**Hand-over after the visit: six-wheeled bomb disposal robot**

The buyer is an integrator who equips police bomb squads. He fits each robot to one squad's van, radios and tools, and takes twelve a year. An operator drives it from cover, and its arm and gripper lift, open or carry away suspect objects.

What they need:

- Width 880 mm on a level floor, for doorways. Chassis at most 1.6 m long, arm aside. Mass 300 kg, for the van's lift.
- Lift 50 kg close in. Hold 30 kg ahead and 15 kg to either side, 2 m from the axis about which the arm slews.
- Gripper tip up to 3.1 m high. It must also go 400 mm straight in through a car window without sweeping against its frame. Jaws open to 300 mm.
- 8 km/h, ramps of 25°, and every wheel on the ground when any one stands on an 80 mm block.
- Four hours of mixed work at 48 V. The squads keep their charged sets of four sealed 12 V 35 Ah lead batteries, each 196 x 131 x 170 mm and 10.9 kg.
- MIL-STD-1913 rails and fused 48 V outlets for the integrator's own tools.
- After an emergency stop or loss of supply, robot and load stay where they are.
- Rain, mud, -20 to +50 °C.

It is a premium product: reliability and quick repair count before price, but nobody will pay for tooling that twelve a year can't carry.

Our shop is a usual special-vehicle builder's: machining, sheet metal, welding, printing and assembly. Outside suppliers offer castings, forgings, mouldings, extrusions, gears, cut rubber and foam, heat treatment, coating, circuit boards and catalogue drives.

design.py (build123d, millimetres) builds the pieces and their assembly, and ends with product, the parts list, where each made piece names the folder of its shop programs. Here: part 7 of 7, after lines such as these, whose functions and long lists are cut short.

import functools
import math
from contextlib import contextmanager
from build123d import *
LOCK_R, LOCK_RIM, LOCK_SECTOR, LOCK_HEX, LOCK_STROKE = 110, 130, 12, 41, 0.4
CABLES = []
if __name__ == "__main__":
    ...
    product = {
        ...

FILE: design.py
        # Supply: four 12 V 35 Ah batteries in series, 48 V; plus runs through the 150 A fuse on the battery clamp, the main switch and the contactor to the power board (25 mm2).
        # The controller holds the sum of all drives to 130 A, and to 200 A for 5 s. A hose leads each battery's gas to a flame arrester outside the hull.
        # The charging socket's leads end on the battery posts, plus through a 15 A fuse in its lead
        # 48 V rail: the power board, under the deck hood, feeds, each through its own fuse, nine servo drives (20 A, 40 A peak; a pair of 4 mm2 behind 25 A), the arm harness (9 mm, 15 A)
        # and the tool sockets of the hull (15 A).
        # 12 V rail, 16 A: the converter is fed ahead of the contactor, so it wakes with the main switch. It feeds the control board, which feeds the computer, the inclinometer
        # and, steadily through a 5 A fuse, the axle lock's own drive (2 A), and switches the lamps and the contactor's coil.
        # The computer takes the driving cameras, both antennas, the tether socket and the service socket.
        # Servo drives 1, 2: front wheels; 3: shoulder; 4: elbow; 5: turret; 6 to 9: middle and rear wheels. One cable each carries phases, brake and motor encoder (wheels: 12 mm,
        # phases of 2.5 mm2; arm: 7 mm, 1 mm2 for 9 A); a 4 mm cable brings the absolute encoder of turret and shoulder. The CAN bus runs from the computer past the control board,
        # where the inclinometer joins it, along all drives to the axle lock.
        # Arm harness (48 V; CAN and video from the computer): turret tube, branch to the turret's sockets, loop at the shoulder, junction box on the lower arm (elbow encoder),
        # loop at the elbow, telescope motor, guide tube and coil in the telescope, drive in the left cheek (wrist motor with brake, wrist encoder, the cheeks' sockets),
        # two-channel drive on the wrist (roll motor with brake; through the slip ring the jaw motor and the gripper camera). Telescope, roll and jaws have multi-turn
        # absolute encoders in their motors. The telescope motor's drive also feeds the post camera and, up the mast, the pan and tilt servos and both cameras with 12 V.
        # Stop: the button's contacts lie in the coil lead of the contactor; when it drops, the drives lose their supply, all spring brakes close, and the axle lock stays as it is.
        "cables": CABLES,
        "show": [
            {"move": {"roll": 500, "camera pan": 40}, "seconds": 1},
            {"move": {"axle lock": LOCK_STROKE, "shoulder": 70, "elbow": 45, "telescope": 300, "wrist": 10, "jaws": 20, "camera pan": 0, "camera tilt": -10}, "seconds": 1.5},
            {"move": {"jaws": 0}, "seconds": 0.5},
            {"move": {"shoulder": 30, "elbow": 60, "telescope": 0, "wrist": 40, "gripper roll": 90}, "seconds": 1},
            {"move": {"turret": 90, "telescope": 500, "shoulder": 55, "camera tilt": 20}, "seconds": 1.2},
            {"move": {"axle lock": 0, "turret": 0, "shoulder": 0, "elbow": 0, "telescope": 0, "wrist": 0, "gripper roll": 0, "camera tilt": 0, "roll": 0}, "seconds": 1.3},
        ],
        "carries": [{"on": ["Jaw-1", "Jaw-2"], "newtons": 500}],
        "spec": {"grams": 300000, "size": [None, 880, None], "volts": 48, "run_hours": 4},
    }
